Plating shops and cleaning firms keep asking us for a safe way to get acids and alkalis out of 55 gallon drums without tipping them. I'd like us to make a hand-cranked rotary drum pump, about 5,000 a year. One person screws it into the drum's 2 in NPT bung, turns the handle and fills a bucket. It has to pull the liquid up by itself, starting dry, within ten turns, even from a nearly empty drum in a 10 °C store. I want at least 250 ml a turn into an open bucket. Some people will pump uphill through a hose, up to 0.5 bar. It may slow down there, but it mustn't leak, and the handle shouldn't need more than 40 N. Someone will also shove it with 50 N, and nothing may break.

Steel drums are 885 mm tall over the rim and plastic ones go up to 935 mm. It should reach the floor in both, with the handle still free to turn. The liquids run up to 50 °C and as thick as 300 cSt. People carry it from drum to drum, so keep it under 2 kg, and it has to pack into a carton 400 mm long. The spout should swing to wherever the bucket stands and take a 1 in hose. Customers who pipe it in want a standard Rp3/4 thread in the pump's own outlet. When they've finished, the pump should drain back into the drum.

We're a plastics moulding shop with a machine shop behind it. Our moulds can't form threads, and their side cores only move square to one another.

## Design

## What the drum and the hand ask for

- **Torque.** The crank radius is 180 mm, so a 50 N shove gives 50 × 0.18 = 9 Nm.
- **Pressure.** The cover seals enclose up to 118 mm diameter. At 0.5 bar each cover is pushed off with 0.05 × 10,940 = 547 N.
- **Reach.** The pipe must reach the floor while the grip still passes over the rim.
- **Liquid.** Everything wetted must stand acid and alkali at 50 °C, and the running gaps must survive the heat.

## Which rotary pump

| Option, sized for 250 ml a turn | Result |
|---|---|
| Two meshing gears | 96 mm pitch diameter, module 8, 52 mm wide: 2π × 96 × 8 × 52 = 251 ml. The pair is 208 mm across and fills about 750 cm³, with two shafts to align. |
| Rollers on a hose | A 25 mm bore needs 509 mm of hose round the head. The hose stays squeezed in storage and must resist every liquid. |
| Sliding vanes in an offset rotor | One 84.5 mm drum of 364 cm³, on one shaft. The vanes follow the wall as they wear. |

I choose vanes. The rotor sits 10 mm off centre in a chamber 65 mm long. The largest pocket is about 2,360 mm² × 65 mm = 153 ml, and there are two a turn: 306 ml.

## A bore that suits thick liquid

Two PTFE vanes share one slot, and one spring pushes both outward. In a round 101.5 mm bore, the width through the shaft, measured over the vanes' round tips, would change by about 2.2 mm. The closed room between the vanes would then change by 2.2 × 8 × 65 = 1.1 ml, and a 300 cSt liquid can't escape through running gaps fast enough. So the bore is a cam, 102.5 to 102.7 mm wide on every line through the shaft.

A round bore would also meet the drum only along a line. A saddle bored at 0.12 mm from the drum parts outlet from inlet over a wide band.

At 0.5 bar a vane stands out 18 mm and takes 0.05 × 18 × 65 = 59 N. The slot's walls carry about 110 N in reaction, so drag is 11 N at a friction of 0.1. The spring gives (57 − 42.6) × 2.1 = 30 N. A loose rod inside keeps it from buckling.

PTFE grows more than PP when warm. The vanes are therefore 64.75 mm wide in the 65 mm chamber, while the rotor is 64.9 mm.

## Emptying itself without a valve

Grooves 2 mm deep in both covers run past the vanes when these stand upright. With the crank pointing down, liquid falls back through the chamber. With the crank level, the vanes stand between the ports and slow the fall-back.

## Reaching the floor from a 400 mm carton

A one-piece pipe won't pack, and telescoping pipes need sliding airtight joints. I use three equal screwed tubes, each 374 mm long and adding 360 mm. With the strainer they reach about 1,095 mm below the inlet's face. The grip then passes 1,095 + 85 − 194 = 986 mm above the floor, 51 mm over the rim of a 935 mm drum, which leaves room for the knuckles. Tubes 30 mm shorter would put it 39 mm below that rim.

Drum heights differ, so the bung thread is on a separate adapter that slides on the top tube and is locked by a thumbscrew. With the adapter at its lowest, 50 N on the raised crank bends the tube with 50 × 562 = 28,100 Nmm, or about 15 MPa.

## Aiming the spout

The outlet elbow has a taper thread, so it can be stopped tight at any heading. The spout turns in its socket on an O-ring, and a union nut clamps it. The nut can't pass the spout's bend, so it goes on from the straight end and a split collar snaps in after it. Both bends are square, because the cores that form them meet square.

## Materials and processes

PP resists many acids and alkalis at 50 °C. PVDF resists more acids but not strong alkalis, and at twice the density it would bring the pump to about 2.3 kg. At 5,000 a year moulds are worthwhile; cutting is kept mostly for threads and running surfaces.

Hydrochloric acid would soon eat a 316 spring, so the vanes' spring and the one in the lip seal are of nickel alloy. Hot strong alkali attacks FKM, so each pump is to be built either with FKM seals for acids or with EPDM seals for alkalis, and marked for the one it suits. The model has only the FKM seals, and no mark yet.

| Pieces | Material and process | What it asks of the shape |
|---|---|---|
| Housing | PP, moulded with side slides; faces, chamber and ports cut | Draft, stock in the bore |
| Two covers | PP, moulded; running face, rim and seats milled | Thin ribs, cored bosses |
| Rotor, two lids, shaft plug | PP, moulded; rotor turned, slots milled, closures welded in | Cores from both ends |
| Two vanes | PTFE, milled from plate | Plain outline, round tips |
| Spring; rod | Nickel alloy C-276, coiled; PP, cut | Closed ends; shorter than the spring |
| Crank arm | PP-GF30, moulded and drilled | I-section parted at its web |
| Grip | PP, moulded in one piece, parted along its axis | Core from each end |
| Three tubes, strainer, adapter | PP, moulded; threads cut | Draft in the tubes' bores and the strainer's cup |
| Elbow, spout | PP, moulded on two cores; threads and grooves turned | Straight legs |
| Union nut, collar | PP, moulded; nut threaded | Ribs along the pull |

**Bought:** twenty M5 × 20 stainless screws with washers and nuts; a 24 × 35 × 7 lip seal and three O-rings, in FKM or EPDM; an M8 × 60 cap screw as the grip's spindle; an M8 set screw, three M8 nuts and a lock nut; an M6 thumbscrew and nut. The M8 and M6 pieces are stainless too, as plated ones would rust if splashed.

## Assembly

1. Bolt the rear cover and its O-ring to the housing. A key pin allows one position only.
2. Weld lids and plug into the rotor and face the lids flush.
3. Fit spring, rod and vanes, hold the vanes in, and lower the rotor.
4. Press the seal into the front cover and bolt that on with its O-ring.
5. Fit grip to arm and arm to shaft; lock the set screw.
6. Slide the adapter onto the top tube and screw that in, with PTFE tape.
7. Fit the elbow, then the spout with nut, collar and O-ring.
8. Add the other tubes and the strainer at the drum.

## Check against the brief

- **250 ml a turn:** 306 ml swept, an estimated 288 ml after slip in the cold. To be tested.
- **Priming in ten turns:** missed in the cold at an easy pace. Warm, I estimate five to nine turns at 60 rpm. Cold, it needs about 100 rpm. With all play taken up the wrong way it may need 150 rpm, or a little liquid poured into the outlet.
- **40 N at 0.5 bar:** pressure alone peaks at 3.0 Nm / 0.18 m = 17 N; about 25 N with friction. Lifting water 1.18 m from the drum's floor adds 0.12 bar, or about 4 N; what dense and 300 cSt liquids add has to be worked out. To be tested.
- **No leak at 0.5 bar:** 55 N a screw. To be tested. The covers bulge, and a third to a half of the flow may slip back at 120 rpm.
- **50 N shove:** missed. The thumbscrew holds only about 3 Nm of twist, or 24 N at the grip across the shaft and 16 N along it with the crank level, so the other hand must steady the head. With a shut hose about 3 bar can build up and push acid past the lip seal. The rest is to be tested; the drum may brush the saddle.
- **885 mm drum:** met. The grip clears the rim by about 100 mm.
- **935 mm drum:** met. The grip clears the rim by about 50 mm.
- **Shorter drums:** depths between about 625 and 780 mm fall between two tubes and three.
- **50 °C and 300 cSt:** to be tested; an estimated 0.02 mm of vane play remains when hot.
- **Acids and alkalis:** missed in part. Strong oxidising acids attack PP. Hydrochloric acid pits the stainless screws if splashed and, when strong and warm, slowly thins even the nickel-alloy springs. One pump serves acids or alkalis, not both.
- **Under 2 kg:** about 1.3 kg, estimated.
- **400 mm carton:** met only with the top tube unscrewed for packing; the user tapes and refits it. The tubes are 374 mm long, and the head with its spout turned down is about 270 mm.
- **Spout:** missed in part. It takes 1 in hose and turns fully about the union's level axis, but its heading is set when the elbow is tightened. For another heading, the thumbscrew is slackened and the whole pump turned. Pointed or tilted toward the crank, the spout stands in the crank's path.
- **2 in NPT and Rp3/4:** the adapter's thread is 60.33 mm across, tapers 1 in 16 and has 11.5 threads an inch; the outlet's is parallel, 26.44 mm with 14. Both are the standard sizes: met.
- **Drains back:** the path is open; what stays behind is to be tested.

## What is to be done next

The model that follows has none of these changes yet; all five hold up its release.

1. **Twist:** a clamp round the whole tube must replace the thumbscrew and hold more than 50 × 0.19 = 9.5 Nm, the twist of a shove along the shaft with the crank level, or the spout can swing off the bucket and spill acid. How it grips wet PP that firmly when tightened by hand has to be worked out.
2. **Priming:** the running gaps must shrink, and as the vanes have only 0.02 mm left when hot, they need carbon-filled PTFE, which grows less; above a friction of 30 / 110 = 0.27 the spring couldn't push them out. How far has to be worked out, without binding at 50 °C or under the shove; nobody should have to pour acid in.
3. **Liquids:** oxidising acids need PVDF: will the buyer take over 2.3 kg? And separate pumps for acids and alkalis, each with its own seals and mark? Against hydrochloric acid the screws need caps or a more resistant metal, and the springs' life in it has to be worked out.
4. **Spout:** a second union on the elbow's upright leg, and on both unions a stop that keeps the spout short of the crank; the upright one is set as that leg is tightened. For a bucket on the crank's side the whole pump must still be turned.
5. **Shut hose:** with the crank just off upright, 0.5 bar takes only about 1.5 Nm, so a 50 N shove can reach 0.5 × 9 / 1.5 = 3 bar, and the lip seal is made for about 0.5. A spring-loaded bypass in the rear cover, from outlet to inlet, must open just above 0.5 bar plus the suction lift; seal, covers and joints must be proved at the most it lets build up.

design.py (build123d, millimetres) builds the pieces and their assembly, and ends with product, the parts list, where each made piece names the folder of its shop programs. Its other words: bodies: what moves as one, the first standing still; joins: how the copies of a body hold; joints: a tree, each at 0 in the pose drawn; after: joints that move first; holds_by: the pair that keeps a setting, or hand, or load; lifted: off the floor for this move; stops: copies that meet at the end of a range; followers: pushed along until they touch; springs: their two ends; order: each copy with the way it comes from, and how far; show: about six seconds of the product at work; comes_out: pulls right out; beside: lies by the product; yearly: how many are made in a year; spec: the ratings, loads, sizes and flows of such a product; aside: pushed off its place meanwhile. Part 1 of 2:

FILE: design.py
from math import cos, degrees, radians, sin, sqrt, tan

from build123d import *

DRAFT = 0.6
SLOPE = tan(radians(DRAFT))
PLAY = 0.2  # clearance between moulded faces
FIT, END_PLAY = 0.06, 0.1  # between machined ones: on a journal's diameter, and along the chamber

# Threads: major diameter, pitch, tapping size. They are cut after moulding
TUBE_THREAD = (32, 2, 30.1)  # M32 x 2, a taper thread in a parallel one
PIPE_THREAD = (26.44, 1.814, 24)  # R3/4 in Rp3/4 (ISO 7-1), 14 threads an inch
UNION_THREAD = (33, 2, 31)  # M33 x 2
BUNG_D, BUNG_PITCH = 60.33, 2.209  # 2 in NPT (ASME B1.20.1), 11.5 threads an inch
# The tubes and the elbow wedge on their taper, with no shoulder to meet; their PTFE tape is left out
TAPER = 1 / 16
PORT_DEPTH, SOCKET_DEPTH, TAP_LEAD = 16, 17, 3.2  # a tapped hole ends in a plain lead
THREAD_LEAD = 1.3  # the chamfer that starts a male thread

# Housing and covers: the origin is the middle of the barrel, z runs along the shaft, the inlet points to -y
FLANGE_D, FLANGE_T, BARREL_D = 141, 5.4, 110
BORE_D, WIDTH, OFFSET = 101.5, 65, 10  # with the rotor they sweep 306 ml a turn
LOBE_Y, DWELL_R = 1.6, 60.3  # the bore is a cam: a lobe toward each port, and an arc about the shaft opposite the saddle
BOLTS, BOLT_R, BOLT_HOLE = 10, 63, 5.5
COVER_T, COVER_RIM, REGISTER_D = 4.5, 1.5, BARREL_D + 0.04
FLANGE_Z = WIDTH / 2 - COVER_RIM  # the screws clamp each cover's rim hard on its flange
KEY_R, KEY_D, KEY_H, KEY_CORE = 65, 5, 2.5, 2  # a hollow pin on each cover's rim lets it go on one way only
ORING_CORD, COVER_SEAL_D = 2.5, 112
GROOVE_D, GROOVE_W, GROOVE_DEPTH = 111.5, 3.25, 2  # squeezes the cover's O-ring by a fifth
PORT_X, PORT_END, PORT_NECK, PORT_ROOT, COLLAR_T = 20, 85, 63, 30, 4.5
PORTS = {-1: TUBE_THREAD, 1: PIPE_THREAD}  # inlet, outlet
PORT_BORES = {-1: 25.1, 1: 19.7}  # behind the threads
BOSS_WALLS, COLLAR_WALL = {-1: 3.5, 1: 3}, 9  # over the threads
GUSSET_T, GUSSET_FOOT, SADDLE_RIB_R = 5.5, (55.5, -6), 55  # the gusset braces the inlet against the crank's torque, and runs on behind the saddle
WINDOW_X = 11.5  # the ports' edge: the pocket between the vanes closes when it is largest
STEP_D, STEP_H, CAP_D, CAP_H = 57, 11, 44, 19
SEAT_D, REAR_SEAT_D, SEAT_H = 48, 18, 7
LEAD_IN, LEAD_SLOPE = 0.6, tan(radians(30))  # at the mouths of register, seats and seal pocket
SEAL_D, SEAL_W = 35, 7  # lip seal 24 x 35 x 7 (DIN 3760)
SEAL_Z = SEAT_H + SEAL_W + 0.5
COVER_RIBS, RIB_T = {0: 44, 130: 50, -130: 50}, 3.2  # angle: reach from the shaft
REAR_RIBS, REAR_RIB_T, REAR_RIB_R = 12, 2.6, 56.5
# Grooves in both covers vent the crescent's thin ends, and drain the pump past both vanes while the crank points down
RELIEF_R, RELIEF_W, RELIEF_DEPTH, RELIEF_AT, RELIEF_ARC = 49, 5, 2, 54, 60

# Rotor, vanes and spring
ROTOR_D, ROTOR_W, ROTOR_WALL = 84.5, WIDTH - END_PLAY, 2.7
SEALING_GAP = 0.12  # between drum and saddle; the play of journal and register takes 0.05 of it
SADDLE_D = ROTOR_D + 2 * SEALING_GAP  # a hollow in the bore that follows the drum for 44 mm, and parts outlet from inlet
JOURNAL_D, STUB_D, JOURNAL_Z = SEAT_D - FIT, REAR_SEAT_D - FIT, WIDTH / 2 + SEAT_H - 0.3
LID_T, LID_LEDGE, POCKET_RIB_X, POCKET_RIB_T = 3, 0.9, 20, 3.2
SHAFT_D, SHAFT_LEAD = 24, 3  # the seal's track, and the cone that leads its lip onto it
SHAFT_END_D, SHAFT_TOP = 21.8, 84
SHAFT_FLAT, HUB_PLAY = 9, 0.1  # from the axis; the flat carries the crank's torque
SHAFT_CORE, STUB_CORE, CORE_FLOOR, CORE_WEB = 14, 12, 30, 3.5
PLUG_L, PLUG_CORE, DIMPLE_D, DIMPLE_DEPTH = 24, 6, 6, 1  # a welded plug closes the cored shaft
INDENT_D, INDENT_R = 8, 8  # the set screw's seat in the flat
VANE_L, VANE_T, NOTCH_W, NOTCH_L = 39, 8, 7.2, 9
VANE_W = WIDTH - 0.25  # at 20 C; narrower than the rotor, as PTFE grows more than the housing when warm
TONGUE_W, TONGUE_L = 43.5, 6.5  # the vane's inner end passes between the roots of shaft and stub
SLOT_W, BRIDGE_R = VANE_T + 0.1, 9.5
SPRING_D, SPRING_WIRE, SPRING_COILS, SPRING_FREE = 6.5, 1, 28, 57  # presses the vanes with 30 N
ROD_D, ROD_L = 4, 39

# Crank
CRANK_R, CRANK_ANGLE = 180, 195.5
HUB_D, HUB_H, EYE_D, EYE_H = 35, 31, 21, 15
HUB_WALL, HUB_RIB, EYE_FLOOR = 3.8, 3.6, 3
ARM_W, ARM_H, ARM_WEB = 30, 27, 4.3
ARM_WALLS = {0: 3, 50: 4.7, CRANK_R: 4.5}  # reach: wall; thicker where the arm is shallow, against the grip's twist
ARM_Z = SHAFT_TOP - HUB_H / 2
LUG_W, LUG_H, LUG_R, SET_NUT_R, SET_SCREW_L = 20, 22, 24.5, 20, 25
M8_AF, M8_NUT, M8_THIN, M8_HOLE = 13, 6.8, 4, 8.5
GRIP = [(10, 0), (10.3, 4), (9.2, 17), (10.6, 30), (13, 42), (14, 56), (13, 70), (10.3, 83)]
GRIP_MOUTH, GRIP_SEAT, SPINDLE_L = 17.5, 32, 60

# Suction tubes, strainer and bung adapter
TUBE_D, TUBE_L = 32, 374
TUBE_GAUGE, TUBE_IN, TUBE_THREAD_L = 12, 14, 16  # hand-tight, drawn one turn tighter, and the whole thread
TUBE_BORE, TUBE_WAIST = 20.4, 60  # the wall is thickest near the male thread, which carries the pump
SOCKET_D, SOCKET_L, SOCKET_RIB_D, SOCKET_RIB_W = 37.5, 25, 42.4, 1.8
STRAINER_H, STRAINER_RIM, STRAINER_BORE, STRAINER_THREAD_L = 27, 20, 26, 12
FOOT_D, FOOT_Z, FOOT_GAP = 37.5, 15, 18
GRID_T, GRID_BAR, GRID_PITCH = 2, 1.6, 4.8
SKIRT_L, SKIRT_BORE, BUNG_THREAD_L, BRIM_D, BRIM_T = 18.5, 50.5, 15, 64, 3.5
ADAPTER_L, ADAPTER_D, ADAPTER_BORE = 38, 40, 32.5
THUMB_Z, THUMB_L, THUMB_BOSS_W, THUMB_BOSS_R, THUMB_NUT_R = 28.5, 20, 15, 27, 24
M6_AF, M6_NUT, M6_HOLE = 10, 5.2, 6.5

SPOUT_D, SPOUT_BORE = 25.4, 17.5
RISER_Y, SPAN, NOZZLE_L = 165, 123, 90
RISER_GAUGE, RISER_IN, RISER_THREAD_L = 9.5, 13, 14.5  # R3/4 is tight from its gauge length on, so the elbow is stopped at any heading
RISER_L = RISER_Y - PORT_END + RISER_IN
BARBS, BARB_PITCH, BARB_H = 3, 8, 0.6  # for 1 in hose
SLEEVE_D, SLEEVE_FROM, SLEEVE_TO = UNION_THREAD[0], 45, 74
SLEEVE_BORE, SLEEVE_DEPTH, SLEEVE_THREAD_L, SLEEVE_LEAD = SPOUT_D + PLAY, 26, 13, 2  # the spout's end bears on the socket's floor
ORING_D, UNION_CORD, GLAND_D, GLAND_W, GLAND_AT = 22, 2, 22.4, 2.65, 4  # squeezes the union's O-ring by a fifth
COLLET_D, COLLET_BORE, COLLET_T, COLLET_SLIT = 30.6, 23.8, 3, 3  # the spout's collar is a split ring, as the nut can't pass the bend
COLLET_FLAT = COLLET_D / 2 - 0.6  # from the axis; the flat sinks the gate's vestige clear of the nut's bore
COLLET_AT, COLLET_GROOVE_W = SLEEVE_DEPTH + 0.5, 3.15  # from the spout's end
SPOUT_LEG = SPAN - SLEEVE_TO + SLEEVE_DEPTH
UNION_D, UNION_RIB_D, UNION_RIBS, UNION_L, UNION_T = 40, 43, 20, 18, 4
UNION_THREAD_L = UNION_L - UNION_T - COLLET_T
RISER_TURN, SPOUT_TURN = 7, 34.2

PITCH, ROLL, LIFT = 1.86, -1.2, 44.36
SPARE_TUBES = [(324.5, -27, 229.5), (371, -66, 227.5)]  # x and y of the threaded end, and the heading
STRAINER_AT = (120, -154, -12)


def section(*points, plane=Plane.XZ):
    return plane * Face(Wire.make_polygon(points))


def tapped(thread, mouth, depth):
    """(radius, place) along a tapped hole, from its mouth down to the end of the tap's lead."""
    d, _, core = thread
    return [(d / 2, mouth), (d / 2, mouth - depth), (core / 2 + TAP_LEAD * SLOPE, mouth - depth), (core / 2, mouth - depth - TAP_LEAD)]


def taper_end(thread, gauge, length):
    """(radius, distance from the end) along a taper thread. From its gauge length on, the crests stay at the nominal size."""
    r, lead = thread[0] / 2, (thread[0] - (gauge - THREAD_LEAD) * TAPER) / 2
    return [(lead - THREAD_LEAD, 0), (lead, THREAD_LEAD), (r, gauge), (r, length)]


def waist(r, low, high, middle):
    """(radius, place) down a bore whose two cores meet at its narrowest."""
    return [(r + (high - middle) * SLOPE, high), (r, middle), (r + (middle - low) * SLOPE, low)]


def flange_back(x):
    return FLANGE_Z - FLANGE_T + abs(x) * SLOPE


def circles(part, *heights):
    return part.edges().filter_by(GeomType.CIRCLE).filter_by(lambda e: any(abs(e.arc_center.Z - z) < 0.001 for z in heights))


def bolt_holes(z):
    with BuildPart() as holes:
        with BuildSketch(Plane.XY.offset(z)), PolarLocations(BOLT_R, BOLTS):
            Circle(BOLT_HOLE / 2)
        extrude(amount=2 * FLANGE_T, taper=-DRAFT)
    return holes.part


def seal_groove():
    with BuildPart() as groove:
        with BuildSketch(Plane.XY.offset(FLANGE_Z - GROOVE_DEPTH)):
            Circle(GROOVE_D / 2 + GROOVE_W)
            Circle(GROOVE_D / 2, mode=Mode.SUBTRACT)
        extrude(amount=GROOVE_DEPTH + COVER_RIM)
    return groove.part


def key_hole():
    with BuildPart() as hole:
        with BuildSketch(Plane.XY.offset(FLANGE_Z - KEY_H - 0.5)), Locations((0, KEY_R)):
            Circle(KEY_D / 2 + PLAY)
        extrude(amount=2 * KEY_H, taper=-DRAFT)
    return hole.part


def inlet_gusset():
    tip, top, rim = PORT_X + TUBE_D / 2 + BOSS_WALLS[-1] + 1.5, COLLAR_T - PORT_END - 1, FLANGE_D / 2
    root, edge = GUSSET_T / 2, GUSSET_T / 2 - rim * SLOPE
    with BuildPart() as gusset:
        with BuildSketch():
            Polygon((PORT_X, -PORT_ROOT), (PORT_X, top), (tip, top), GUSSET_FOOT, align=None)
            with Locations((OFFSET, 0)):
                Circle(SADDLE_RIB_R)
        extrude(amount=GUSSET_T, both=True)
        extrude(section((0, root), (rim, edge), (rim, -edge), (0, -root)), PORT_END, both=True, mode=Mode.INTERSECT)
    return gusset.part


def port_window(side):
    with BuildPart() as window:
        with BuildSketch(Plane((PORT_X, side * PORT_NECK, 0), x_dir=(1, 0, 0), z_dir=(0, -side, 0))):
            Circle(PORT_BORES[side] / 2 - 0.5)
            split(bisect_by=Plane.YZ.offset(WINDOW_X - PORT_X))
        extrude(amount=PORT_NECK - PORT_ROOT, taper=DRAFT)
    return window.part


def chamber():
    """Equally wide on every line through the shaft, so that the closed room between the vanes keeps its volume."""
    with BuildPart() as bore:
        with BuildSketch():
            with Locations((0, LOBE_Y), (0, -LOBE_Y)):
                Circle(BORE_D / 2)
            with Locations((OFFSET, 0)):
                Circle(DWELL_R, mode=Mode.INTERSECT)
                Circle(SADDLE_D / 2)
        extrude(amount=WIDTH, both=True)
    return bore.part


def make_housing():
    rim, crown, cam = FLANGE_D / 2, BARREL_D / 2, chamber()
    holes, groove, key, windows, gusset = bolt_holes(flange_back(0)), seal_groove(), key_hole(), [port_window(side) for side in PORTS], inlet_gusset()
    with BuildPart() as housing:
        with BuildSketch(Plane.XY.offset(flange_back(0))):
            Circle(rim)
        extrude(amount=FLANGE_T)
        add([holes, groove, key], mode=Mode.SUBTRACT)
        fillet(housing.edges().filter_by(GeomType.CIRCLE).group_by(SortBy.RADIUS)[-1].sort_by(Axis.Z)[0], 2)
        wedge = section((0, flange_back(0)), (rim, flange_back(rim)), (rim, 0), (-rim, 0), (-rim, flange_back(rim)))
        extrude(wedge, FLANGE_D, both=True, mode=Mode.SUBTRACT)
        mirror(about=Plane.XY)
        add(gusset)
        for side, thread in PORTS.items():
            plane = Plane((PORT_X, 0, 0), x_dir=(1, 0, 0), z_dir=(0, 0, side))
            axis = Axis(plane.origin, plane.y_dir)
            neck, bore = thread[0] / 2, PORT_BORES[side] / 2
            boss, collar = neck + BOSS_WALLS[side], neck + COLLAR_WALL
            revolve(section((0, PORT_ROOT), (neck, PORT_ROOT), (neck, PORT_NECK), (boss, PORT_NECK + 2), (boss, PORT_END - COLLAR_T - 0.8),
                            (collar, PORT_END - COLLAR_T), (collar, PORT_END - 0.8), (collar - 0.8, PORT_END), (0, PORT_END), plane=plane), axis)
            # The pad fills the hollow between the neck and the barrel's crown.
            pad = section((0, crown - 7), (0, crown + 0.45), (-PORT_X, crown + 0.2), (-PORT_X - 8, crown - 1), (-PORT_X - 8, crown - 7), plane=plane)
            extrude(pad, neck + 0.5, both=True)
            seat = PORT_END - PORT_DEPTH - TAP_LEAD - 1
            revolve(section(*tapped(thread, PORT_END, PORT_DEPTH), (bore, seat), (bore - (seat - PORT_ROOT) * SLOPE, PORT_ROOT), (0, PORT_ROOT), (0, PORT_END), plane=plane),
                    axis, mode=Mode.SUBTRACT)
        Cylinder(crown, WIDTH)
        fillet(housing.edges().filter_by(GeomType.ELLIPSE).filter_by(lambda e: (e @ 0.5).length < BOLT_R and abs((e @ 0.5).Z) > flange_back(0)), 1)
        add(cam, mode=Mode.SUBTRACT)
        add(windows, mode=Mode.SUBTRACT)
    return housing.part


def seat_bore(d, mouth, floor):
    """On the shaft's axis, with its lead-in."""
    with BuildPart() as bore:
        revolve(section((0, mouth), (d / 2 + LEAD_IN * LEAD_SLOPE, mouth), (d / 2, mouth + LEAD_IN), (d / 2, floor), (0, floor)))
    return Pos(OFFSET, 0) * bore.part


def relief_grooves():
    with BuildPart() as grooves:
        with BuildSketch():
            for way in (1, -1):
                SlotArc(Edge.make_circle(RELIEF_R, Plane.XY, way * RELIEF_AT - RELIEF_ARC / 2, way * RELIEF_AT + RELIEF_ARC / 2), RELIEF_W)
        extrude(amount=RELIEF_DEPTH, both=True)
    return grooves.part


def cover_plate(key_y):
    """z = 0 is the face that the rotor runs on. The rim's recess centres the cover on the barrel."""
    rim, recess, cuts = FLANGE_D / 2, REGISTER_D / 2, [bolt_holes(-COVER_RIM), relief_grooves()]
    with BuildPart() as plate:
        revolve(section((0, 0), (recess, 0), (recess, LEAD_IN - COVER_RIM), (recess + LEAD_IN * LEAD_SLOPE, -COVER_RIM), (rim, -COVER_RIM),
                        (rim - (COVER_RIM + COVER_T) * SLOPE, COVER_T), (0, COVER_T)))
        fillet(circles(plate, COVER_T), 1.5)
        with BuildSketch(Plane.XY.offset(-COVER_RIM)), Locations((0, key_y)):
            Circle(KEY_D / 2)
        extrude(amount=-KEY_H)
        with Locations((0, key_y, -COVER_RIM)):
            Cylinder(KEY_CORE / 2, 2 * KEY_H, mode=Mode.SUBTRACT)
        add(cuts, mode=Mode.SUBTRACT)
    return plate.part


def make_rear_cover():
    """Ribbed against the pressure: a hub, a ring, and spokes that fall toward the screws"""
    plate, bore, r = cover_plate(-KEY_R), seat_bore(REAR_SEAT_D, 0, SEAT_H), STEP_D / 2
    with BuildPart() as cover:
        with BuildSketch(Plane.XY.offset(COVER_T)):
            with Locations((OFFSET, 0)):
                Circle(r)
                Circle(r - REAR_RIB_T, mode=Mode.SUBTRACT)
                Circle(REAR_SEAT_D / 2 + COVER_T)
                for k in range(REAR_RIBS // 2):
                    Rectangle(FLANGE_D, REAR_RIB_T, rotation=k * 360 / REAR_RIBS)
            Circle(REAR_RIB_R, mode=Mode.INTERSECT)
        extrude(amount=STEP_H - COVER_T, taper=1)
        revolve(section((OFFSET, 0), (OFFSET, STEP_H), (OFFSET + r, STEP_H), (OFFSET + FLANGE_D / 2, COVER_T + 3), (OFFSET + FLANGE_D / 2, 0)),
                Axis((OFFSET, 0, 0), (0, 0, 1)), mode=Mode.INTERSECT)
        add(plate)
        add(bore, mode=Mode.SUBTRACT)
    return cover.part


def make_front_cover():
    plate, bores = cover_plate(KEY_R), [seat_bore(SEAT_D, 0, SEAT_H), seat_bore(SEAL_D, SEAT_H, SEAL_Z)]
    with BuildPart() as cover:
        add(plate)
        for d, foot, top, root in ((STEP_D, COVER_T, STEP_H, 1), (CAP_D, STEP_H, CAP_H, 0.8)):
            with BuildSketch(Plane.XY.offset(foot)), Locations((OFFSET, 0)):
                Circle(d / 2)
            extrude(amount=top - foot, taper=2)
            fillet(circles(cover, top), 2)
            fillet(circles(cover, foot).filter_by(lambda e: abs(e.radius - d / 2) < 0.001), root)
        add(bores, mode=Mode.SUBTRACT)
        with Locations((OFFSET, 0, 0)):
            Hole(SHAFT_D / 2 + 0.25)
        for angle, reach in COVER_RIBS.items():
            for r, high in ((STEP_D / 2 - 2, STEP_H - COVER_T - 0.5), (reach, 0.5)):
                with BuildSketch(Plane(Pos(OFFSET, 0, COVER_T) * Rot(0, 0, angle) * Plane.YZ.offset(r).location)):
                    Trapezoid(RIB_T, high, 86, align=(Align.CENTER, Align.MIN))
            loft()
    return cover.part


def rotor_outline():
    """(radius, z) from the rear stub's end to the shaft's end."""
    stub, drum, face, journal, shaft, end, step = STUB_D / 2, ROTOR_D / 2, ROTOR_W / 2, JOURNAL_D / 2, SHAFT_D / 2, SHAFT_END_D / 2, SHAFT_TOP - HUB_H
    return [(stub - 0.5, -JOURNAL_Z), (stub, 0.5 - JOURNAL_Z), (stub, -face), (drum, -face), (drum, face), (journal, face), (journal, JOURNAL_Z - 0.5),
            (journal - 0.5, JOURNAL_Z), (shaft, JOURNAL_Z), (shaft, step - SHAFT_LEAD), (end + HUB_H * SLOPE, step), (end, SHAFT_TOP - 0.5), (end - 0.5, SHAFT_TOP)]


def vane_slot(side, width, draft, length=ROTOR_D / 2):
    """Runs out through both faces, and is shorter between the roots of shaft and stub."""
    with BuildPart() as slot:
        for floor, long in ((0, TONGUE_W + 0.5), (BRIDGE_R, ROTOR_W)):
            with BuildSketch(Plane((side * floor, 0, 0), x_dir=(0, 0, 1), z_dir=(side, 0, 0))):
                SlotCenterToCenter(long, width + 2 * floor * tan(radians(draft)))
            extrude(amount=length if floor else BRIDGE_R, taper=-draft)
    return slot.part


def pocket_plan(wall):
    """The half moon on the +y side of the slots."""
    with BuildSketch() as plan:
        Circle(ROTOR_D / 2 - wall)
        Circle(REAR_SEAT_D / 2 + wall / 3, mode=Mode.SUBTRACT)
        split(bisect_by=Plane.XZ.offset(-SLOT_W / 2 - wall), keep=Keep.BOTTOM)
        fillet(plan.vertices(), 1.2 + ROTOR_WALL - wall)
    return plan.sketch


def make_rotor_lid(stock=0):
    """Lies on a ledge, flush with the rotor's rear face at z = 0. Two of them close the drum."""
    plan = pocket_plan(ROTOR_WALL - LID_LEDGE)
    with BuildPart() as lid:
        extrude(Pos(0, 0, LID_T) * plan, LID_T + stock, dir=(0, 0, -1), taper=-DRAFT)
    return lid.part


def rotor_pocket():
    """Cored from the rear, with two ribs across it, and on into the front journal."""
    plan, mouth, inner = pocket_plan(ROTOR_WALL), LID_T - ROTOR_W / 2, JOURNAL_D / 2 - ROTOR_WALL
    floor, deepest = ROTOR_W / 2 - ROTOR_WALL, JOURNAL_Z - ROTOR_WALL
    with BuildPart() as pocket:
        extrude(Pos(0, 0, mouth) * plan, deepest - mouth, dir=(0, 0, 1), taper=DRAFT)
        revolve(section((inner, floor), (ROTOR_D, floor), (ROTOR_D, JOURNAL_Z), (inner - (JOURNAL_Z - floor) * SLOPE, JOURNAL_Z)), mode=Mode.SUBTRACT)
        with BuildSketch(Plane.XY.offset(JOURNAL_Z)), GridLocations(2 * POCKET_RIB_X, 1, 2, 1):
            Rectangle(POCKET_RIB_T, ROTOR_D)
        extrude(amount=2 * JOURNAL_Z, dir=(0, 0, -1), taper=DRAFT, mode=Mode.SUBTRACT)
    return pocket.part

def indent(length=SHAFT_D):
    with BuildPart() as hole:
        with BuildSketch(Plane.XZ.offset(INDENT_R)), Locations((0, ARM_Z)):
            Circle(INDENT_D / 2)
        extrude(amount=length)
    return hole.part


def rotor_body(outline, slot_w, slot_draft):
    """The vane slots lie along x, and so does the crank. The hollow stub opens into them; welded lids and a plug close the cores."""
    core, stub, roof, step = SHAFT_CORE / 2, STUB_CORE / 2, CORE_FLOOR - CORE_WEB, SHAFT_TOP - HUB_H
    half = [rotor_pocket(), Pos(0, 0, -ROTOR_W / 2) * make_rotor_lid(1), vane_slot(1, slot_w, slot_draft)]
    cuts = [indent(), *half, *(Rot(0, 0, 180) * cut for cut in half)]
    with BuildPart() as rotor:
        revolve(section((0, roof), (stub - (JOURNAL_Z + roof) * SLOPE, roof), (stub, -JOURNAL_Z), *outline,
                        (core, SHAFT_TOP), (core - (SHAFT_TOP - CORE_FLOOR) * SLOPE, CORE_FLOOR), (0, CORE_FLOOR)))
        flat = section((-SHAFT_FLAT, SHAFT_TOP), (-SHAFT_FLAT - HUB_H * SLOPE, step), (-SHAFT_D, step), (-SHAFT_D, SHAFT_TOP), plane=Plane.YZ)
        extrude(flat, SHAFT_D, both=True, mode=Mode.SUBTRACT)
        for cut in cuts:
            add(cut, mode=Mode.SUBTRACT)
    return rotor.part


def make_rotor():
    return rotor_body(rotor_outline(), SLOT_W, 0)

def make_shaft_plug():
    """Its dimpled face is at z = 0. It wedges in the shaft's core, and backs the set screw's seat."""
    r, core, floor = SHAFT_CORE / 2, PLUG_CORE / 2, -DIMPLE_DEPTH - ROTOR_WALL
    with BuildPart() as plug:
        revolve(section((0, -DIMPLE_DEPTH), (DIMPLE_D / 2, 0), (r, 0), (r - PLUG_L * SLOPE, -PLUG_L), (core, -PLUG_L), (core - (PLUG_L + floor) * SLOPE, floor), (0, floor)))
    return plug.part


def make_vane():
    """The round tip is at x = 0; the spring stands in the notch."""
    with BuildPart() as vane:
        with BuildSketch():
            Rectangle(VANE_L - TONGUE_L, VANE_W, align=(Align.MAX, Align.CENTER))
            Rectangle(VANE_L, TONGUE_W, align=(Align.MAX, Align.CENTER))
            with Locations((-VANE_L, 0)):
                Rectangle(2 * NOTCH_L, NOTCH_W, mode=Mode.SUBTRACT)
        extrude(amount=VANE_T / 2, both=True)
        with BuildSketch(Plane.XZ), Locations((-VANE_L, 0)):
            SlotOverall(2 * VANE_L, VANE_T)
        extrude(amount=VANE_W, both=True, mode=Mode.INTERSECT)
    return vane.part


def vane_reach(angle):
    """From the shaft's axis to the tip of a vane that lies against a lobe, the saddle or the arc opposite."""
    c, s, tip = cos(radians(angle)), abs(sin(radians(angle))), VANE_T / 2
    lobe = sqrt((BORE_D / 2 - tip) ** 2 - (OFFSET * s + LOBE_Y * c) ** 2) - OFFSET * c + LOBE_Y * s + tip
    return min(max(lobe, SADDLE_D / 2), DWELL_R)


REACH = [vane_reach(CRANK_ANGLE), vane_reach(CRANK_ANGLE + 180)]
SPRING_ENDS = [REACH[0] - VANE_L + NOTCH_L, VANE_L - NOTCH_L - REACH[1]]
SPRING_L = SPRING_ENDS[0] - SPRING_ENDS[1]


def ring(outer, inner, length):
    with BuildPart() as part:
        with BuildSketch():
            Circle(outer / 2)
            Circle(inner / 2, mode=Mode.SUBTRACT)
        extrude(amount=length)
    return part.part


def make_vane_spring():
    return ring(SPRING_D, SPRING_D - 2 * SPRING_WIRE, SPRING_L)


def make_spring_rod():
    with BuildPart() as rod:
        Cylinder(ROD_D / 2, ROD_L)
    return rod.part


def arm_plan(walls):
    side = [(x, ARM_W / 2 - (ARM_W - EYE_D + 1) / 2 * x / CRANK_R - wall) for x, wall in walls.items()]
    return [(x, -y) for x, y in side] + side[::-1]


def hub_flutes():
    """They leave ribs round the shaft, and a full wall behind its flat."""
    r, deep = HUB_D / 2 - HUB_WALL, HUB_H - HUB_WALL
    with BuildPart() as flutes:
        Cone(r, r - deep * SLOPE, deep, align=(Align.CENTER, Align.CENTER, Align.MIN))
        with BuildSketch():
            with PolarLocations(SHAFT_END_D / 2, 6):
                Rectangle(2 * HUB_WALL, HUB_RIB)
            Rectangle(M8_AF, HUB_D, align=(Align.CENTER, Align.MAX))
        extrude(amount=deep, taper=-DRAFT, mode=Mode.SUBTRACT)
        with BuildSketch(Plane.XY.offset(deep)), Locations((0, M8_NUT - SET_NUT_R - 1.3)):
            Rectangle(M8_AF - 1, 2)
        extrude(amount=HUB_H / 4, dir=(0, 0, -1), taper=-DRAFT)
    return Pos(0, 0, -HUB_H / 2) * flutes.part


def arm_moulding():
    """An I-section along x, parted at its web. The hub's bore follows the shaft's taper and flat, and both nuts go in from below."""
    flutes = hub_flutes()
    with BuildPart() as arm:
        with BuildSketch():
            Polygon(*arm_plan({0: 0, CRANK_R: 0}), align=None)
        extrude(amount=ARM_H / 2, taper=1)
        extrude(section((0, ARM_H / 2), (CRANK_R, EYE_H / 2 - 0.5), (CRANK_R, ARM_H), (0, ARM_H)), ARM_W, both=True, mode=Mode.SUBTRACT)
        with BuildSketch(Plane.XY.offset(ARM_WEB / 2)):
            Polygon(*arm_plan(ARM_WALLS), align=None)
        extrude(amount=ARM_H / 2, taper=-1, mode=Mode.SUBTRACT)
        for x, d, high in ((0, HUB_D, HUB_H), (CRANK_R, EYE_D, EYE_H)):
            with BuildSketch(), Locations((x, 0)):
                Circle(d / 2)
            extrude(amount=high / 2, taper=1)
        fillet(circles(arm, HUB_H / 2), 1)
        with BuildSketch(), Locations((0, -LUG_R / 2)):
            RectangleRounded(LUG_W, LUG_R, 2)
        extrude(amount=LUG_H / 2, taper=1)
        mirror(about=Plane.XY)
        add(flutes, mode=Mode.SUBTRACT)
        with BuildSketch(Plane.XY.offset(HUB_H / 2)):
            Circle((SHAFT_END_D + HUB_PLAY) / 2)
            split(bisect_by=Plane.XZ.offset(SHAFT_FLAT + HUB_PLAY / 2), keep=Keep.BOTTOM)
        extrude(amount=HUB_H, dir=(0, 0, -1), taper=-DRAFT, mode=Mode.SUBTRACT)
        with BuildSketch(Plane.XY.offset(M8_AF * 0.6)), Locations((0, M8_NUT / 2 - SET_NUT_R)):
            Rectangle(M8_AF + 0.1, M8_NUT - 0.1)
        extrude(amount=HUB_H, dir=(0, 0, -1), taper=-DRAFT, mode=Mode.SUBTRACT)
        with BuildSketch(Plane.XY.offset(EYE_FLOOR)), Locations((CRANK_R, 0)):
            RegularPolygon(M8_AF / 2 + 0.05, 6, major_radius=False)
        extrude(amount=EYE_H, dir=(0, 0, -1), taper=-DRAFT, mode=Mode.SUBTRACT)
    return arm.part


def make_crank_arm():
    moulding = arm_moulding()
    with BuildPart() as arm:
        add(moulding)
        with Locations((CRANK_R, 0)):
            Hole(M8_HOLE / 2)
        with BuildSketch(Plane.XZ):
            Circle(M8_HOLE / 2)
        extrude(amount=LUG_R + 1, mode=Mode.SUBTRACT)
    return arm.part


def make_grip():
    top, bore = GRIP[-1][1], M8_HOLE / 2
    with BuildPart() as grip:
        with BuildSketch(Plane.XZ):
            with BuildLine():
                Spline(*GRIP)
                Polyline(GRIP[-1], (GRIP_MOUTH / 2, top), (GRIP_MOUTH / 2 - (top - GRIP_SEAT) * SLOPE, GRIP_SEAT), *waist(bore, 0, GRIP_SEAT, GRIP_SEAT / 2), GRIP[0])
            make_face()
        revolve()
    return grip.part


def make_suction_tube():
    """The male thread starts at z = 0; the socket has six ribs."""
    r, shoulder, floor = TUBE_D / 2, TUBE_L - SOCKET_L, TUBE_L - SOCKET_DEPTH - TAP_LEAD
    rib, flank = SOCKET_RIB_D / 2, (SOCKET_RIB_D - TUBE_D) / 2
    with BuildPart() as tube:
        with BuildSketch(Plane.XY.offset(shoulder)):
            Circle(SOCKET_D / 2)
            with PolarLocations(rib - flank / 2, 6):
                Trapezoid(SOCKET_RIB_W + 2 * flank, flank, 45, rotation=-90)
        extrude(amount=SOCKET_L)
        revolve(section((0, shoulder), (r, shoulder), (rib + 1, shoulder + 2), (rib + 1, TUBE_L), (0, TUBE_L)), mode=Mode.INTERSECT)
        revolve(section((0, 0), *taper_end(TUBE_THREAD, TUBE_GAUGE, shoulder), (0, shoulder)))
        revolve(section((0, 0), (0, TUBE_L), *tapped(TUBE_THREAD, TUBE_L, SOCKET_DEPTH), *waist(TUBE_BORE / 2, 0, floor, TUBE_WAIST)), mode=Mode.SUBTRACT)
    return tube.part


def make_strainer():
    """Stands on its threaded end, which holds the grid; the two feet keep the rim off the drum's floor."""
    r, bore, foot = TUBE_THREAD[0] / 2, STRAINER_BORE / 2, FOOT_D / 2
    with BuildPart() as strainer:
        with BuildSketch(Plane.XY.offset(FOOT_Z)):
            Circle(foot)
            Circle(r - 1, mode=Mode.SUBTRACT)
            Rectangle(FOOT_GAP, FOOT_D + 1, mode=Mode.SUBTRACT)
        extrude(amount=STRAINER_H - FOOT_Z, taper=1)
        revolve(section((0, 0), (r - 1, 0), (r, 1), (r, FOOT_Z), (r - 0.1, STRAINER_RIM), (bore + 0.3, STRAINER_RIM), (bore, GRID_T), (0, GRID_T)))
        with BuildSketch():
            Circle(bore - 0.5)
            with GridLocations(GRID_PITCH, 1, 4, 1):
                Rectangle(GRID_BAR, STRAINER_BORE, mode=Mode.SUBTRACT)
            Rectangle(STRAINER_BORE, GRID_BAR, mode=Mode.SUBTRACT)
        extrude(amount=GRID_T, dir=(0, 0, 1), mode=Mode.SUBTRACT)
    return strainer.part


def make_bung_adapter():
    """The bung thread starts at z = 0; the thumbscrew's nut drops into the boss from the collar's end."""
    bung, brim, collar, top = BUNG_D / 2, BRIM_D / 2, ADAPTER_D / 2, SKIRT_L + BRIM_T
    nose = bung - BUNG_THREAD_L * TAPER / 2
    with BuildPart() as adapter:
        revolve(section((0, 0), (collar - 0.5, 0), (collar, SKIRT_L), (SKIRT_BORE / 2, SKIRT_L), (SKIRT_BORE / 2 + 0.3, 0), (nose - 1, 0), (nose + TAPER / 2, 1),
                        (bung, BUNG_THREAD_L), (bung + 0.1, SKIRT_L), (brim, SKIRT_L), (brim - BRIM_T * SLOPE, top), (collar + 0.3, top), (collar, ADAPTER_L), (0, ADAPTER_L)))
        fillet([circles(adapter, z).sort_by(SortBy.RADIUS)[-1] for z in (top, ADAPTER_L)], 1)
        with BuildSketch(Plane.XY.offset(top)), Locations((0, THUMB_BOSS_R)):
            Trapezoid(THUMB_BOSS_W + 3, THUMB_BOSS_R - TUBE_D / 2 + 1, 83, align=(Align.CENTER, Align.MAX))
        extrude(amount=ADAPTER_L - top, taper=DRAFT)
        revolve(section((0, 0), (0, ADAPTER_L), (ADAPTER_BORE / 2, ADAPTER_L), (ADAPTER_BORE / 2, 0)), mode=Mode.SUBTRACT)
        with BuildSketch(Plane.XY.offset(THUMB_Z - M6_AF * 0.6)), Locations((0, THUMB_NUT_R - M6_NUT / 2)):
            Rectangle(M6_AF + 0.1, M6_NUT - 0.05)
        extrude(amount=ADAPTER_L, taper=-DRAFT, mode=Mode.SUBTRACT)
        with BuildSketch(Plane.XZ), Locations((0, THUMB_Z)):
            Circle(M6_HOLE / 2)
        extrude(amount=-BRIM_D, mode=Mode.SUBTRACT)
    return adapter.part


MITRE = Plane((0, 0, 0), z_dir=(1, -1, 0))


def leg(length, *wall):
    """Half an elbow along x, up to the mitre. wall: (radius, x) out along the pipe and back to where its plain bore ends, at length."""
    with BuildPart() as half:
        with BuildSketch():
            with BuildLine():
                outer, inner = CenterArc((0, 0), SPOUT_D / 2, 90, 90), CenterArc((0, 0), SPOUT_BORE / 2, 90, 90)
                Polyline(outer @ 0, *[(x, r) for r, x in wall], (length, SPOUT_BORE / 2 + length * SLOPE), inner @ 0)
                Line(outer @ 1, inner @ 1)
            make_face()
        revolve(axis=Axis.X)
        split(bisect_by=MITRE)
    return half.part


def make_outlet_elbow():
    """The union's socket lies along x, the leg that screws into the outlet along y."""
    r, bore, floor = SPOUT_D / 2, SLEEVE_BORE / 2, SLEEVE_TO - SLEEVE_DEPTH
    socket = leg(floor, (r, SLEEVE_FROM - 1.5), (SLEEVE_D / 2, SLEEVE_FROM), (SLEEVE_D / 2, SLEEVE_TO - 1), (SLEEVE_D / 2 - 1, SLEEVE_TO),
                 (bore + SLEEVE_LEAD / 3, SLEEVE_TO), (bore, SLEEVE_TO - SLEEVE_LEAD), (bore, floor))
    riser = leg(RISER_L, (r, RISER_L - RISER_THREAD_L - 2), *[(radius, RISER_L - z) for radius, z in taper_end(PIPE_THREAD, RISER_GAUGE, RISER_THREAD_L)[::-1]])
    with BuildPart() as elbow:
        add(socket)
        mirror(riser, MITRE)
    return elbow.part


def spout_moulding():
    """The spigot lies along x, the hose end along y."""
    r = SPOUT_D / 2
    barbs = [p for x in range(NOZZLE_L - BARBS * BARB_PITCH, NOZZLE_L, BARB_PITCH) for p in ((r + BARB_H, x + 1), (r - BARB_H, x + BARB_PITCH))]
    nozzle = leg(NOZZLE_L, (r, NOZZLE_L - BARBS * BARB_PITCH), *barbs)
    spigot = leg(SPOUT_LEG, (r, SPOUT_LEG - 2), (r - 0.9, SPOUT_LEG))
    with BuildPart() as spout:
        add(spigot)
        mirror(nozzle, MITRE)
    return spout.part


SPOUT_GROOVES = {"O-ring": (GLAND_D, GLAND_AT, GLAND_W), "collar": (COLLET_BORE, COLLET_AT, COLLET_GROOVE_W)}


def make_spout():
    moulding = spout_moulding()
    with BuildPart() as spout:
        add(moulding)
        for d, start, width in SPOUT_GROOVES.values():
            with BuildSketch(Plane.YZ.offset(SPOUT_LEG - start)):
                Circle(SLEEVE_D / 2)
                Circle(d / 2, mode=Mode.SUBTRACT)
            extrude(amount=-width, mode=Mode.SUBTRACT)
    return spout.part


def make_union_collar():
    """Snaps into its groove once the nut is on the spout; the nut's bore then keeps it from opening."""
    with BuildPart() as collar:
        with BuildSketch():
            Circle(COLLET_D / 2)
            split(bisect_by=Plane.YZ.offset(COLLET_FLAT), keep=Keep.BOTTOM)
            Circle(COLLET_BORE / 2, mode=Mode.SUBTRACT)
            Rectangle(COLLET_D, COLLET_SLIT, align=(Align.MAX, Align.CENTER), mode=Mode.SUBTRACT)
        extrude(amount=COLLET_T)
    return collar.part


def make_union_nut():
    """Its mouth is at z = 0. The flange presses the collar, and with it the spout, into the elbow's socket."""
    (d, _, core), flange, hole = UNION_THREAD, UNION_L - UNION_T, SPOUT_D / 2 + PLAY
    with BuildPart() as nut:
        with BuildSketch():
            Circle(UNION_D / 2)
            with PolarLocations(UNION_D / 2, UNION_RIBS):
                Rectangle(UNION_RIB_D - UNION_D, 3)
        extrude(amount=UNION_L, taper=DRAFT)
        revolve(section((0, 0), (d / 2, 0), (d / 2, UNION_THREAD_L), (core / 2 + COLLET_T * SLOPE, UNION_THREAD_L), (core / 2, flange),
                        (hole + UNION_T * SLOPE, flange), (hole, UNION_L), (0, UNION_L)), mode=Mode.SUBTRACT)
    return nut.part


# Bought parts


def screw(d, length, head_d, head_h, crown):
    with BuildPart() as part:
        revolve(section((0, -length), (d / 2 - 0.6, -length), (d / 2, 0.6 - length), (d / 2, 0), (head_d / 2, 0), (head_d / 2, head_h), (0, head_h)))
        fillet(circles(part, head_h), crown)
    return part.part


def make_cover_screw():
    blank = screw(5, 20, 9.5, 3.7, 2.2)
    with BuildPart() as part:
        add(blank)
        with BuildSketch(Plane.XY.offset(3.7)):
            Rectangle(4.9, 1.1)
            Rectangle(1.1, 4.9)
        extrude(amount=-2.2, mode=Mode.SUBTRACT)
    return part.part


def make_grip_spindle():
    blank = screw(8, SPINDLE_L, 13, 8, 0.7)
    with BuildPart() as part:
        add(blank)
        with BuildSketch(Plane.XY.offset(8)):
            RegularPolygon(3, 6, major_radius=False)
        extrude(amount=-4.4, mode=Mode.SUBTRACT)
    return part.part


def hexagon(af, high, hole=0):
    with BuildPart() as part:
        with BuildSketch():
            RegularPolygon(af / 2, 6, major_radius=False)
        extrude(amount=high)
        revolve(section((hole / 2, 0), (af / 2 - 0.1, 0), (af * 0.6, af / 15), (af * 0.6, high - af / 15), (af / 2 - 0.1, high), (hole / 2, high)), mode=Mode.INTERSECT)
    return part.part


def make_set_screw():
    with BuildPart() as part:
        revolve(section((0, 0), (3.4, 0), (4, -0.6), (4, 1.25 - SET_SCREW_L), (2.75, -SET_SCREW_L), (0, -SET_SCREW_L)))
        with BuildSketch():
            RegularPolygon(2, 6, major_radius=False)
        extrude(amount=-5, mode=Mode.SUBTRACT)
    return part.part


def make_thumbscrew():
    blank = screw(6, THUMB_L, 7, 2, 1)
    with BuildPart() as part:
        with BuildSketch(Plane.XZ), Locations((0, 7.5)):
            Ellipse(10, 7.3)
        extrude(amount=1.3, both=True)
        fillet(part.edges().filter_by(GeomType.ELLIPSE), 0.8)
        add(blank)
    return part.part


def make_shaft_seal():
    """The air side lies on z = 0; the lip faces +z."""
    r, outer = SHAFT_D / 2, SEAL_D / 2
    with BuildPart() as seal:
        revolve(section((outer - 0.5, 0), (outer, 0.7), (outer, SEAL_W - 0.7), (outer - 0.5, SEAL_W), (outer - 1.7, SEAL_W), (outer - 1.7, 2), (r + 2.5, 2),
                        (r + 2.5, 6.5), (r + 1.5, 6.5), (r, 5), (r + 1.5, 2), (r + 1.5, 0)))
    return seal.part


def make_o_ring(d, cord):
    with BuildPart() as o_ring:
        Torus((d + cord) / 2, cord / 2)
    return o_ring.part


# Where the pieces lie
PUMP = Pos(0, 0, LIFT) * Rot(PITCH, ROLL, 0)
SIDES = [PUMP, PUMP * Rot(180, 0, 0)]  # front, rear
BOLT_PLACES = [(side, BOLT_R * cos(radians(a)), BOLT_R * sin(radians(a))) for side in SIDES for a in range(0, 360, 360 // BOLTS)]
ROTOR = PUMP * Pos(OFFSET, 0, 0) * Rot(0, 0, CRANK_ANGLE)
ARM = ROTOR * Pos(0, 0, ARM_Z)
SET = ARM * Rot(90, 0, 0)
EYE = ARM * Pos(CRANK_R, 0, 0)
GRIP_Z = EYE_H / 2 + M8_NUT + PLAY  # a full nut, so that a spanner goes in between arm and grip
TUBE = PUMP * Pos(PORT_X, TUBE_IN - PORT_END, 0) * Rot(90, 0, 0)
ADAPTER = TUBE * Pos(0, 0, TUBE_L - SOCKET_L) * Rot(0, 180, 0) * Rot(0, 0, 4) * Pos(0, (ADAPTER_BORE - TUBE_D) / 2, 0)
THUMB = ADAPTER * Pos(0, 0, THUMB_Z) * Rot(-90, 0, 0)
ELBOW = PUMP * Pos(PORT_X, RISER_Y, 0) * Rot(0, RISER_TURN, 180)
UNION = ELBOW * Pos(SLEEVE_TO - SLEEVE_DEPTH, 0, 0) * Rot(0, 90, 0)  # on the socket's floor
NUT_Z = COLLET_AT - UNION_THREAD_L
SPOUT = ELBOW * Pos(SPAN, 0, 0) * Rot(-SPOUT_TURN, 180, 0)
SOCKET_HEIGHT = SOCKET_RIB_D / 2 * cos(radians(30)) + SOCKET_RIB_W / 4
SPARE_TILT = degrees((SOCKET_HEIGHT - TUBE_D / 2) / (TUBE_L - SOCKET_L - TUBE_IN))

if __name__ == "__main__":
    cover_seal, lid, vane, tube = make_o_ring(COVER_SEAL_D, ORING_CORD), make_rotor_lid(), make_vane(), make_suction_tube()
    cover_screw, washer = make_cover_screw(), ring(10, 5.3, 1)
    m5_nut, m8_nut, lock_nut = hexagon(8, 4.7, 5), hexagon(M8_AF, M8_NUT, 8), hexagon(M8_AF, M8_THIN, 8)

    assembly = Compound(children=[
        PUMP * make_housing(),  # Housing-1
        SIDES[0] * Pos(0, 0, WIDTH / 2) * make_front_cover(),  # Front cover-1
        SIDES[1] * Pos(0, 0, WIDTH / 2) * make_rear_cover(),  # Rear cover-1
        *[side * Pos(0, 0, FLANGE_Z - GROOVE_DEPTH / 2) * cover_seal for side in SIDES],  # Cover seal
        *[side * Pos(x, y, WIDTH / 2 + COVER_T) * washer for side, x, y in BOLT_PLACES],  # Washer
        *[side * Pos(x, y, WIDTH / 2 + COVER_T + 1) * cover_screw for side, x, y in BOLT_PLACES],  # Cover screw
        *[side * Pos(x, y, flange_back(x)) * Rot(180, 0, 0) * m5_nut for side, x, y in BOLT_PLACES],  # Cover nut
        PUMP * Pos(OFFSET, 0, WIDTH / 2 + SEAL_Z) * Rot(180, 0, 0) * make_shaft_seal(),  # Shaft seal-1
        ROTOR * make_rotor(),  # Rotor-1
        *[ROTOR * Rot(0, 0, turn) * Pos(0, 0, -ROTOR_W / 2) * lid for turn in (0, 180)],  # Rotor lid
        ROTOR * Pos(0, 0, SHAFT_TOP) * make_shaft_plug(),  # Shaft plug-1
        *[ROTOR * Rot(0, 0, 180 * k) * Pos(reach, 0, 0) * Rot(90, 0, 0) * vane for k, reach in enumerate(REACH)],  # Vane
        ROTOR * Pos(SPRING_ENDS[1], 0, 0) * Rot(0, 90, 0) * make_vane_spring(),  # Vane spring-1
        ROTOR * Pos(SPRING_ENDS[0] - ROD_L / 2, 0, 0) * Rot(0, 90, 0) * make_spring_rod(),  # Spring rod-1
        ARM * make_crank_arm(),  # Crank arm-1
        SET * Pos(0, 0, INDENT_R + SET_SCREW_L) * make_set_screw(),  # Set screw-1
        SET * Pos(0, 0, SET_NUT_R - M8_NUT) * Rot(0, 0, 90) * m8_nut,  # Arm nut-1
        EYE * Pos(0, 0, EYE_FLOOR - M8_NUT) * m8_nut,  # Arm nut-2
        EYE * Pos(0, 0, EYE_H / 2) * m8_nut,  # Arm nut-3
        SET * Pos(0, 0, LUG_R) * lock_nut,  # Lock nut-1
        EYE * Pos(0, 0, GRIP_Z) * make_grip(),  # Grip-1
        EYE * Pos(0, 0, GRIP_Z + GRIP_SEAT + PLAY) * make_grip_spindle(),  # Grip spindle-1
        TUBE * Rot(0, 0, 40) * tube,  # Suction tube-1
        *[Pos(x, y, TUBE_D / 2) * Rot(0, 0, heading) * Rot(0, 90 - SPARE_TILT, 90) * tube for x, y, heading in SPARE_TUBES],  # Suction tube
        Pos(*STRAINER_AT[:2]) * Rot(0, 0, STRAINER_AT[2]) * make_strainer(),  # Strainer-1
        ADAPTER * make_bung_adapter(),  # Bung adapter-1
        THUMB * Pos(0, 0, THUMB_NUT_R - M6_NUT) * Rot(0, 0, 90) * hexagon(M6_AF, M6_NUT, 6),  # Adapter nut-1
        THUMB * Pos(0, 0, TUBE_D - ADAPTER_BORE / 2 + THUMB_L) * Rot(0, 0, 15) * make_thumbscrew(),  # Thumbscrew-1
        ELBOW * make_outlet_elbow(),  # Outlet elbow-1
        UNION * Pos(0, 0, GLAND_AT + GLAND_W / 2) * make_o_ring(ORING_D, UNION_CORD),  # O-ring-1
        UNION * Pos(0, 0, COLLET_AT) * make_union_collar(),  # Union collar-1
        UNION * Pos(0, 0, NUT_Z) * make_union_nut(),  # Union nut-1
        SPOUT * make_spout(),  # Spout-1
    ])


def at(frame, *point):
    return list((frame * Pos(*point)).position)


def way(frame, *direction):
    return list((frame * Pos(*direction)).position - frame.position)


def copies(name, first, last):
    return [f"{name}-{k}" for k in range(first, last + 1)]


def put(names, frame, direction, travel):
    return {"put": names, "from": way(frame, *direction), "travel": travel}


def thread(male, size, start, end):
    return {"male": male, "d": size[0], "pitch": size[1], "from": start, "to": end}


def made(folder, material="PP", finish="#f1e9d8 plastic", **more):
    return {"folder": folder, "material": material, "finish": finish, **more}


def crank_at(angle):
    return {"crank": (CRANK_ANGLE - angle) % 360, **{f"vane {k + 1}": vane_reach(angle + 180 * k) - reach for k, reach in enumerate(REACH)}}


def bolt_cover(name, side, first):
    """Each nut is held against the flange from the side, and its screw driven into it."""
    last, steps = first + BOLTS - 1, []
    for k, (_, x, _) in enumerate(BOLT_PLACES[:BOLTS], first):
        steps += [put([f"Cover nut-{k}"], side, OUT if x > 0 else BACK, 60), put([f"Cover screw-{k}"], side, UP, 25)]
    return [put([f"Cover seal-{last // BOLTS}"], side, UP, 70), put([name], side, UP, 70), put(copies("Washer", first, last), side, UP, 10), *steps]


UP, DOWN, OUT, BACK = (0, 0, 1), (0, 0, -1), (1, 0, 0), (-1, 0, 0)
VANE_IN, VANE_OUT = vane_reach(0), vane_reach(180)
ADAPTER_TRAVEL = TUBE_L - SOCKET_L - ADAPTER_L - TUBE_IN
THUMB_TRAVEL = THUMB_NUT_R - TUBE_D + ADAPTER_BORE / 2
UNION_TRAVEL = SLEEVE_DEPTH - NUT_Z

product = {
    "name": "Rotary drum pump",
    "yearly": 5000,
    "pieces": {
        "Housing": made("housing", threads=[thread(False, size, [PORT_X, side * PORT_END, 0], [PORT_X, side * (PORT_END - PORT_DEPTH), 0]) for side, size in PORTS.items()]),
        "Front cover": made("front_cover"),
        "Rear cover": made("rear_cover"),
        "Rotor": made("rotor"),
        "Rotor lid": made("rotor_lid"),
        "Shaft plug": made("shaft_plug"),
        "Vane": made("vane", "PTFE", "white plastic"),
        "Vane spring": made("vane_spring", "nickel alloy C-276", "stainless steel"),
        "Spring rod": made("spring_rod"),
        "Crank arm": made("crank_arm", "PP-GF30"),
        "Grip": made("grip", finish="black plastic"),
        "Suction tube": made("suction_tube", threads=[thread(True, TUBE_THREAD, [0, 0, 0], [0, 0, TUBE_THREAD_L]), thread(False, TUBE_THREAD, [0, 0, TUBE_L], [0, 0, TUBE_L - SOCKET_DEPTH])]),
        "Strainer": made("strainer", finish="#f6f3ee plastic", threads=[thread(True, TUBE_THREAD, [0, 0, 0], [0, 0, STRAINER_THREAD_L])]),
        "Bung adapter": made("bung_adapter", finish="black plastic", threads=[thread(True, (BUNG_D, BUNG_PITCH), [0, 0, 0], [0, 0, BUNG_THREAD_L])]),
        "Outlet elbow": made("outlet_elbow", threads=[thread(True, PIPE_THREAD, [0, RISER_L, 0], [0, RISER_L - RISER_THREAD_L, 0]),
                                                      thread(True, UNION_THREAD, [SLEEVE_TO, 0, 0], [SLEEVE_TO - SLEEVE_THREAD_L, 0, 0])]),
        "Spout": made("spout"),
        "Union collar": made("union_collar"),
        "Union nut": made("union_nut", threads=[thread(False, UNION_THREAD, [0, 0, 0], [0, 0, UNION_THREAD_L])]),
        "Cover screw": {"bought": "ISO7045 M5x20", "finish": "stainless steel"},
        "Washer": {"bought": "ISO7089 M5", "finish": "stainless steel"},
        "Cover nut": {"bought": "ISO4032 M5", "finish": "stainless steel"},
        "Set screw": {"bought": f"ISO4026 M8x{SET_SCREW_L}", "finish": "stainless steel"},
        "Arm nut": {"bought": "ISO4032 M8", "finish": "stainless steel"},
        "Lock nut": {"bought": "ISO4035 M8", "finish": "stainless steel"},
        "Grip spindle": {"bought": f"ISO4762 M8x{SPINDLE_L}", "finish": "stainless steel"},
        "Adapter nut": {"bought": "ISO4032 M6", "finish": "stainless steel"},
        "Thumbscrew": {"bought": f"spade thumb screw M6 x {THUMB_L}", "material": "stainless steel", "finish": "stainless steel", "grams": 8, "threads": [thread(True, (6, 1), [0, 0, 0], [0, 0, -THUMB_L])]},
        "Shaft seal": {"bought": "rotary shaft seal 24 x 35 x 7, type A, FKM, nickel-alloy spring", "material": "rubber FKM", "finish": "black rubber", "grams": 7},
        "Cover seal": {"bought": f"ORING {COVER_SEAL_D}x{ORING_CORD}", "material": "rubber FKM", "finish": "black rubber"},
        "O-ring": {"bought": f"ORING {ORING_D}x{UNION_CORD}", "material": "rubber FKM", "finish": "black rubber"},
    },
    "bodies": {
        "pump": ["Housing-1"],
        "rotor": ["Rotor-1", "Rotor lid-1", "Rotor lid-2", "Shaft plug-1", "Crank arm-1", "Set screw-1", "Arm nut-1", "Arm nut-2", "Arm nut-3", "Lock nut-1", "Grip spindle-1"],
        "vane 1": ["Vane-1", "Spring rod-1", "Vane spring-1"],  # the rod floats inside the spring, between both vanes
        "vane 2": ["Vane-2"],
        "grip": ["Grip-1"],
        "adapter": ["Bung adapter-1", "Adapter nut-1"],
        "thumbscrew": ["Thumbscrew-1"],
        "spout": ["Spout-1", "Union collar-1", "O-ring-1"],
        "union nut": ["Union nut-1"],
    },
    "joins": [
        ["Shaft seal-1", "Front cover-1", "press"],  # the seal's rubber rim is sold oversize, and is drawn as fitted
        *[[name, "Rotor-1", "weld"] for name in ("Rotor lid-1", "Rotor lid-2", "Shaft plug-1")],  # ultrasonic shear joints, drawn as welded
        ["Union collar-1", "Spout-1", "snap"],
    ],
    "joints": [
        {"name": "crank", "type": "hinge", "on": "pump", "moves": "rotor", "at": at(ROTOR, 0, 0, 0), "axis": way(ROTOR, *DOWN), "holds_by": ["Vane-1", "Housing-1"],
         "lifted": True},
        *[{"name": f"vane {k + 1}", "type": "slide", "on": "rotor", "moves": f"vane {k + 1}", "at": at(ROTOR, 0, 0, 0), "axis": way(ROTOR, *out),
           "range": [VANE_IN - REACH[k], VANE_OUT - REACH[k]]} for k, out in enumerate((OUT, BACK))],
        {"name": "grip", "type": "hinge", "on": "rotor", "moves": "grip", "at": at(EYE, 0, 0, GRIP_Z), "axis": way(EYE, *UP)},
        {"name": "thumbscrew", "type": "screw", "on": "adapter", "moves": "thumbscrew", "at": at(THUMB, 0, 0, THUMB_NUT_R), "axis": way(THUMB, *UP), "pitch": 1,
         "range": [0, THUMB_TRAVEL * 360], "comes_out": True},
        {"name": "depth", "type": "slide", "on": "pump", "moves": "adapter", "at": at(ADAPTER, 0, 0, 0), "axis": way(ADAPTER, *UP), "range": [0, ADAPTER_TRAVEL],
         "after": {"thumbscrew": 360}, "holds_by": ["Thumbscrew-1", "Suction tube-1"]},
        {"name": "union nut", "type": "screw", "on": "pump", "moves": "union nut", "at": at(UNION, 0, 0, SLEEVE_DEPTH), "axis": way(UNION, *UP), "pitch": UNION_THREAD[1],
         "range": [0, UNION_TRAVEL / UNION_THREAD[1] * 360], "comes_out": True},
        {"name": "swivel", "type": "hinge", "on": "pump", "moves": "spout", "at": at(UNION, 0, 0, SLEEVE_DEPTH / 2), "axis": way(UNION, *UP),
         "after": {"union nut": 90}, "holds_by": ["Union nut-1", "Union collar-1"], "lifted": True},
    ],
    "stops": [{"joint": "depth", "at": 0, "between": ["Bung adapter-1", "Suction tube-1"]}, {"joint": "depth", "at": ADAPTER_TRAVEL, "between": ["Bung adapter-1", "Housing-1"]}],
    "followers": [{"joint": f"vane {k}", "between": [f"Vane-{k}", "Housing-1"], "toward": 1} for k in (1, 2)],
    "springs": [{"copy": "Vane spring-1", "from": ["vane 2", at(ROTOR, SPRING_ENDS[1], 0, 0)], "to": ["vane 1", at(ROTOR, SPRING_ENDS[0], 0, 0)]}],
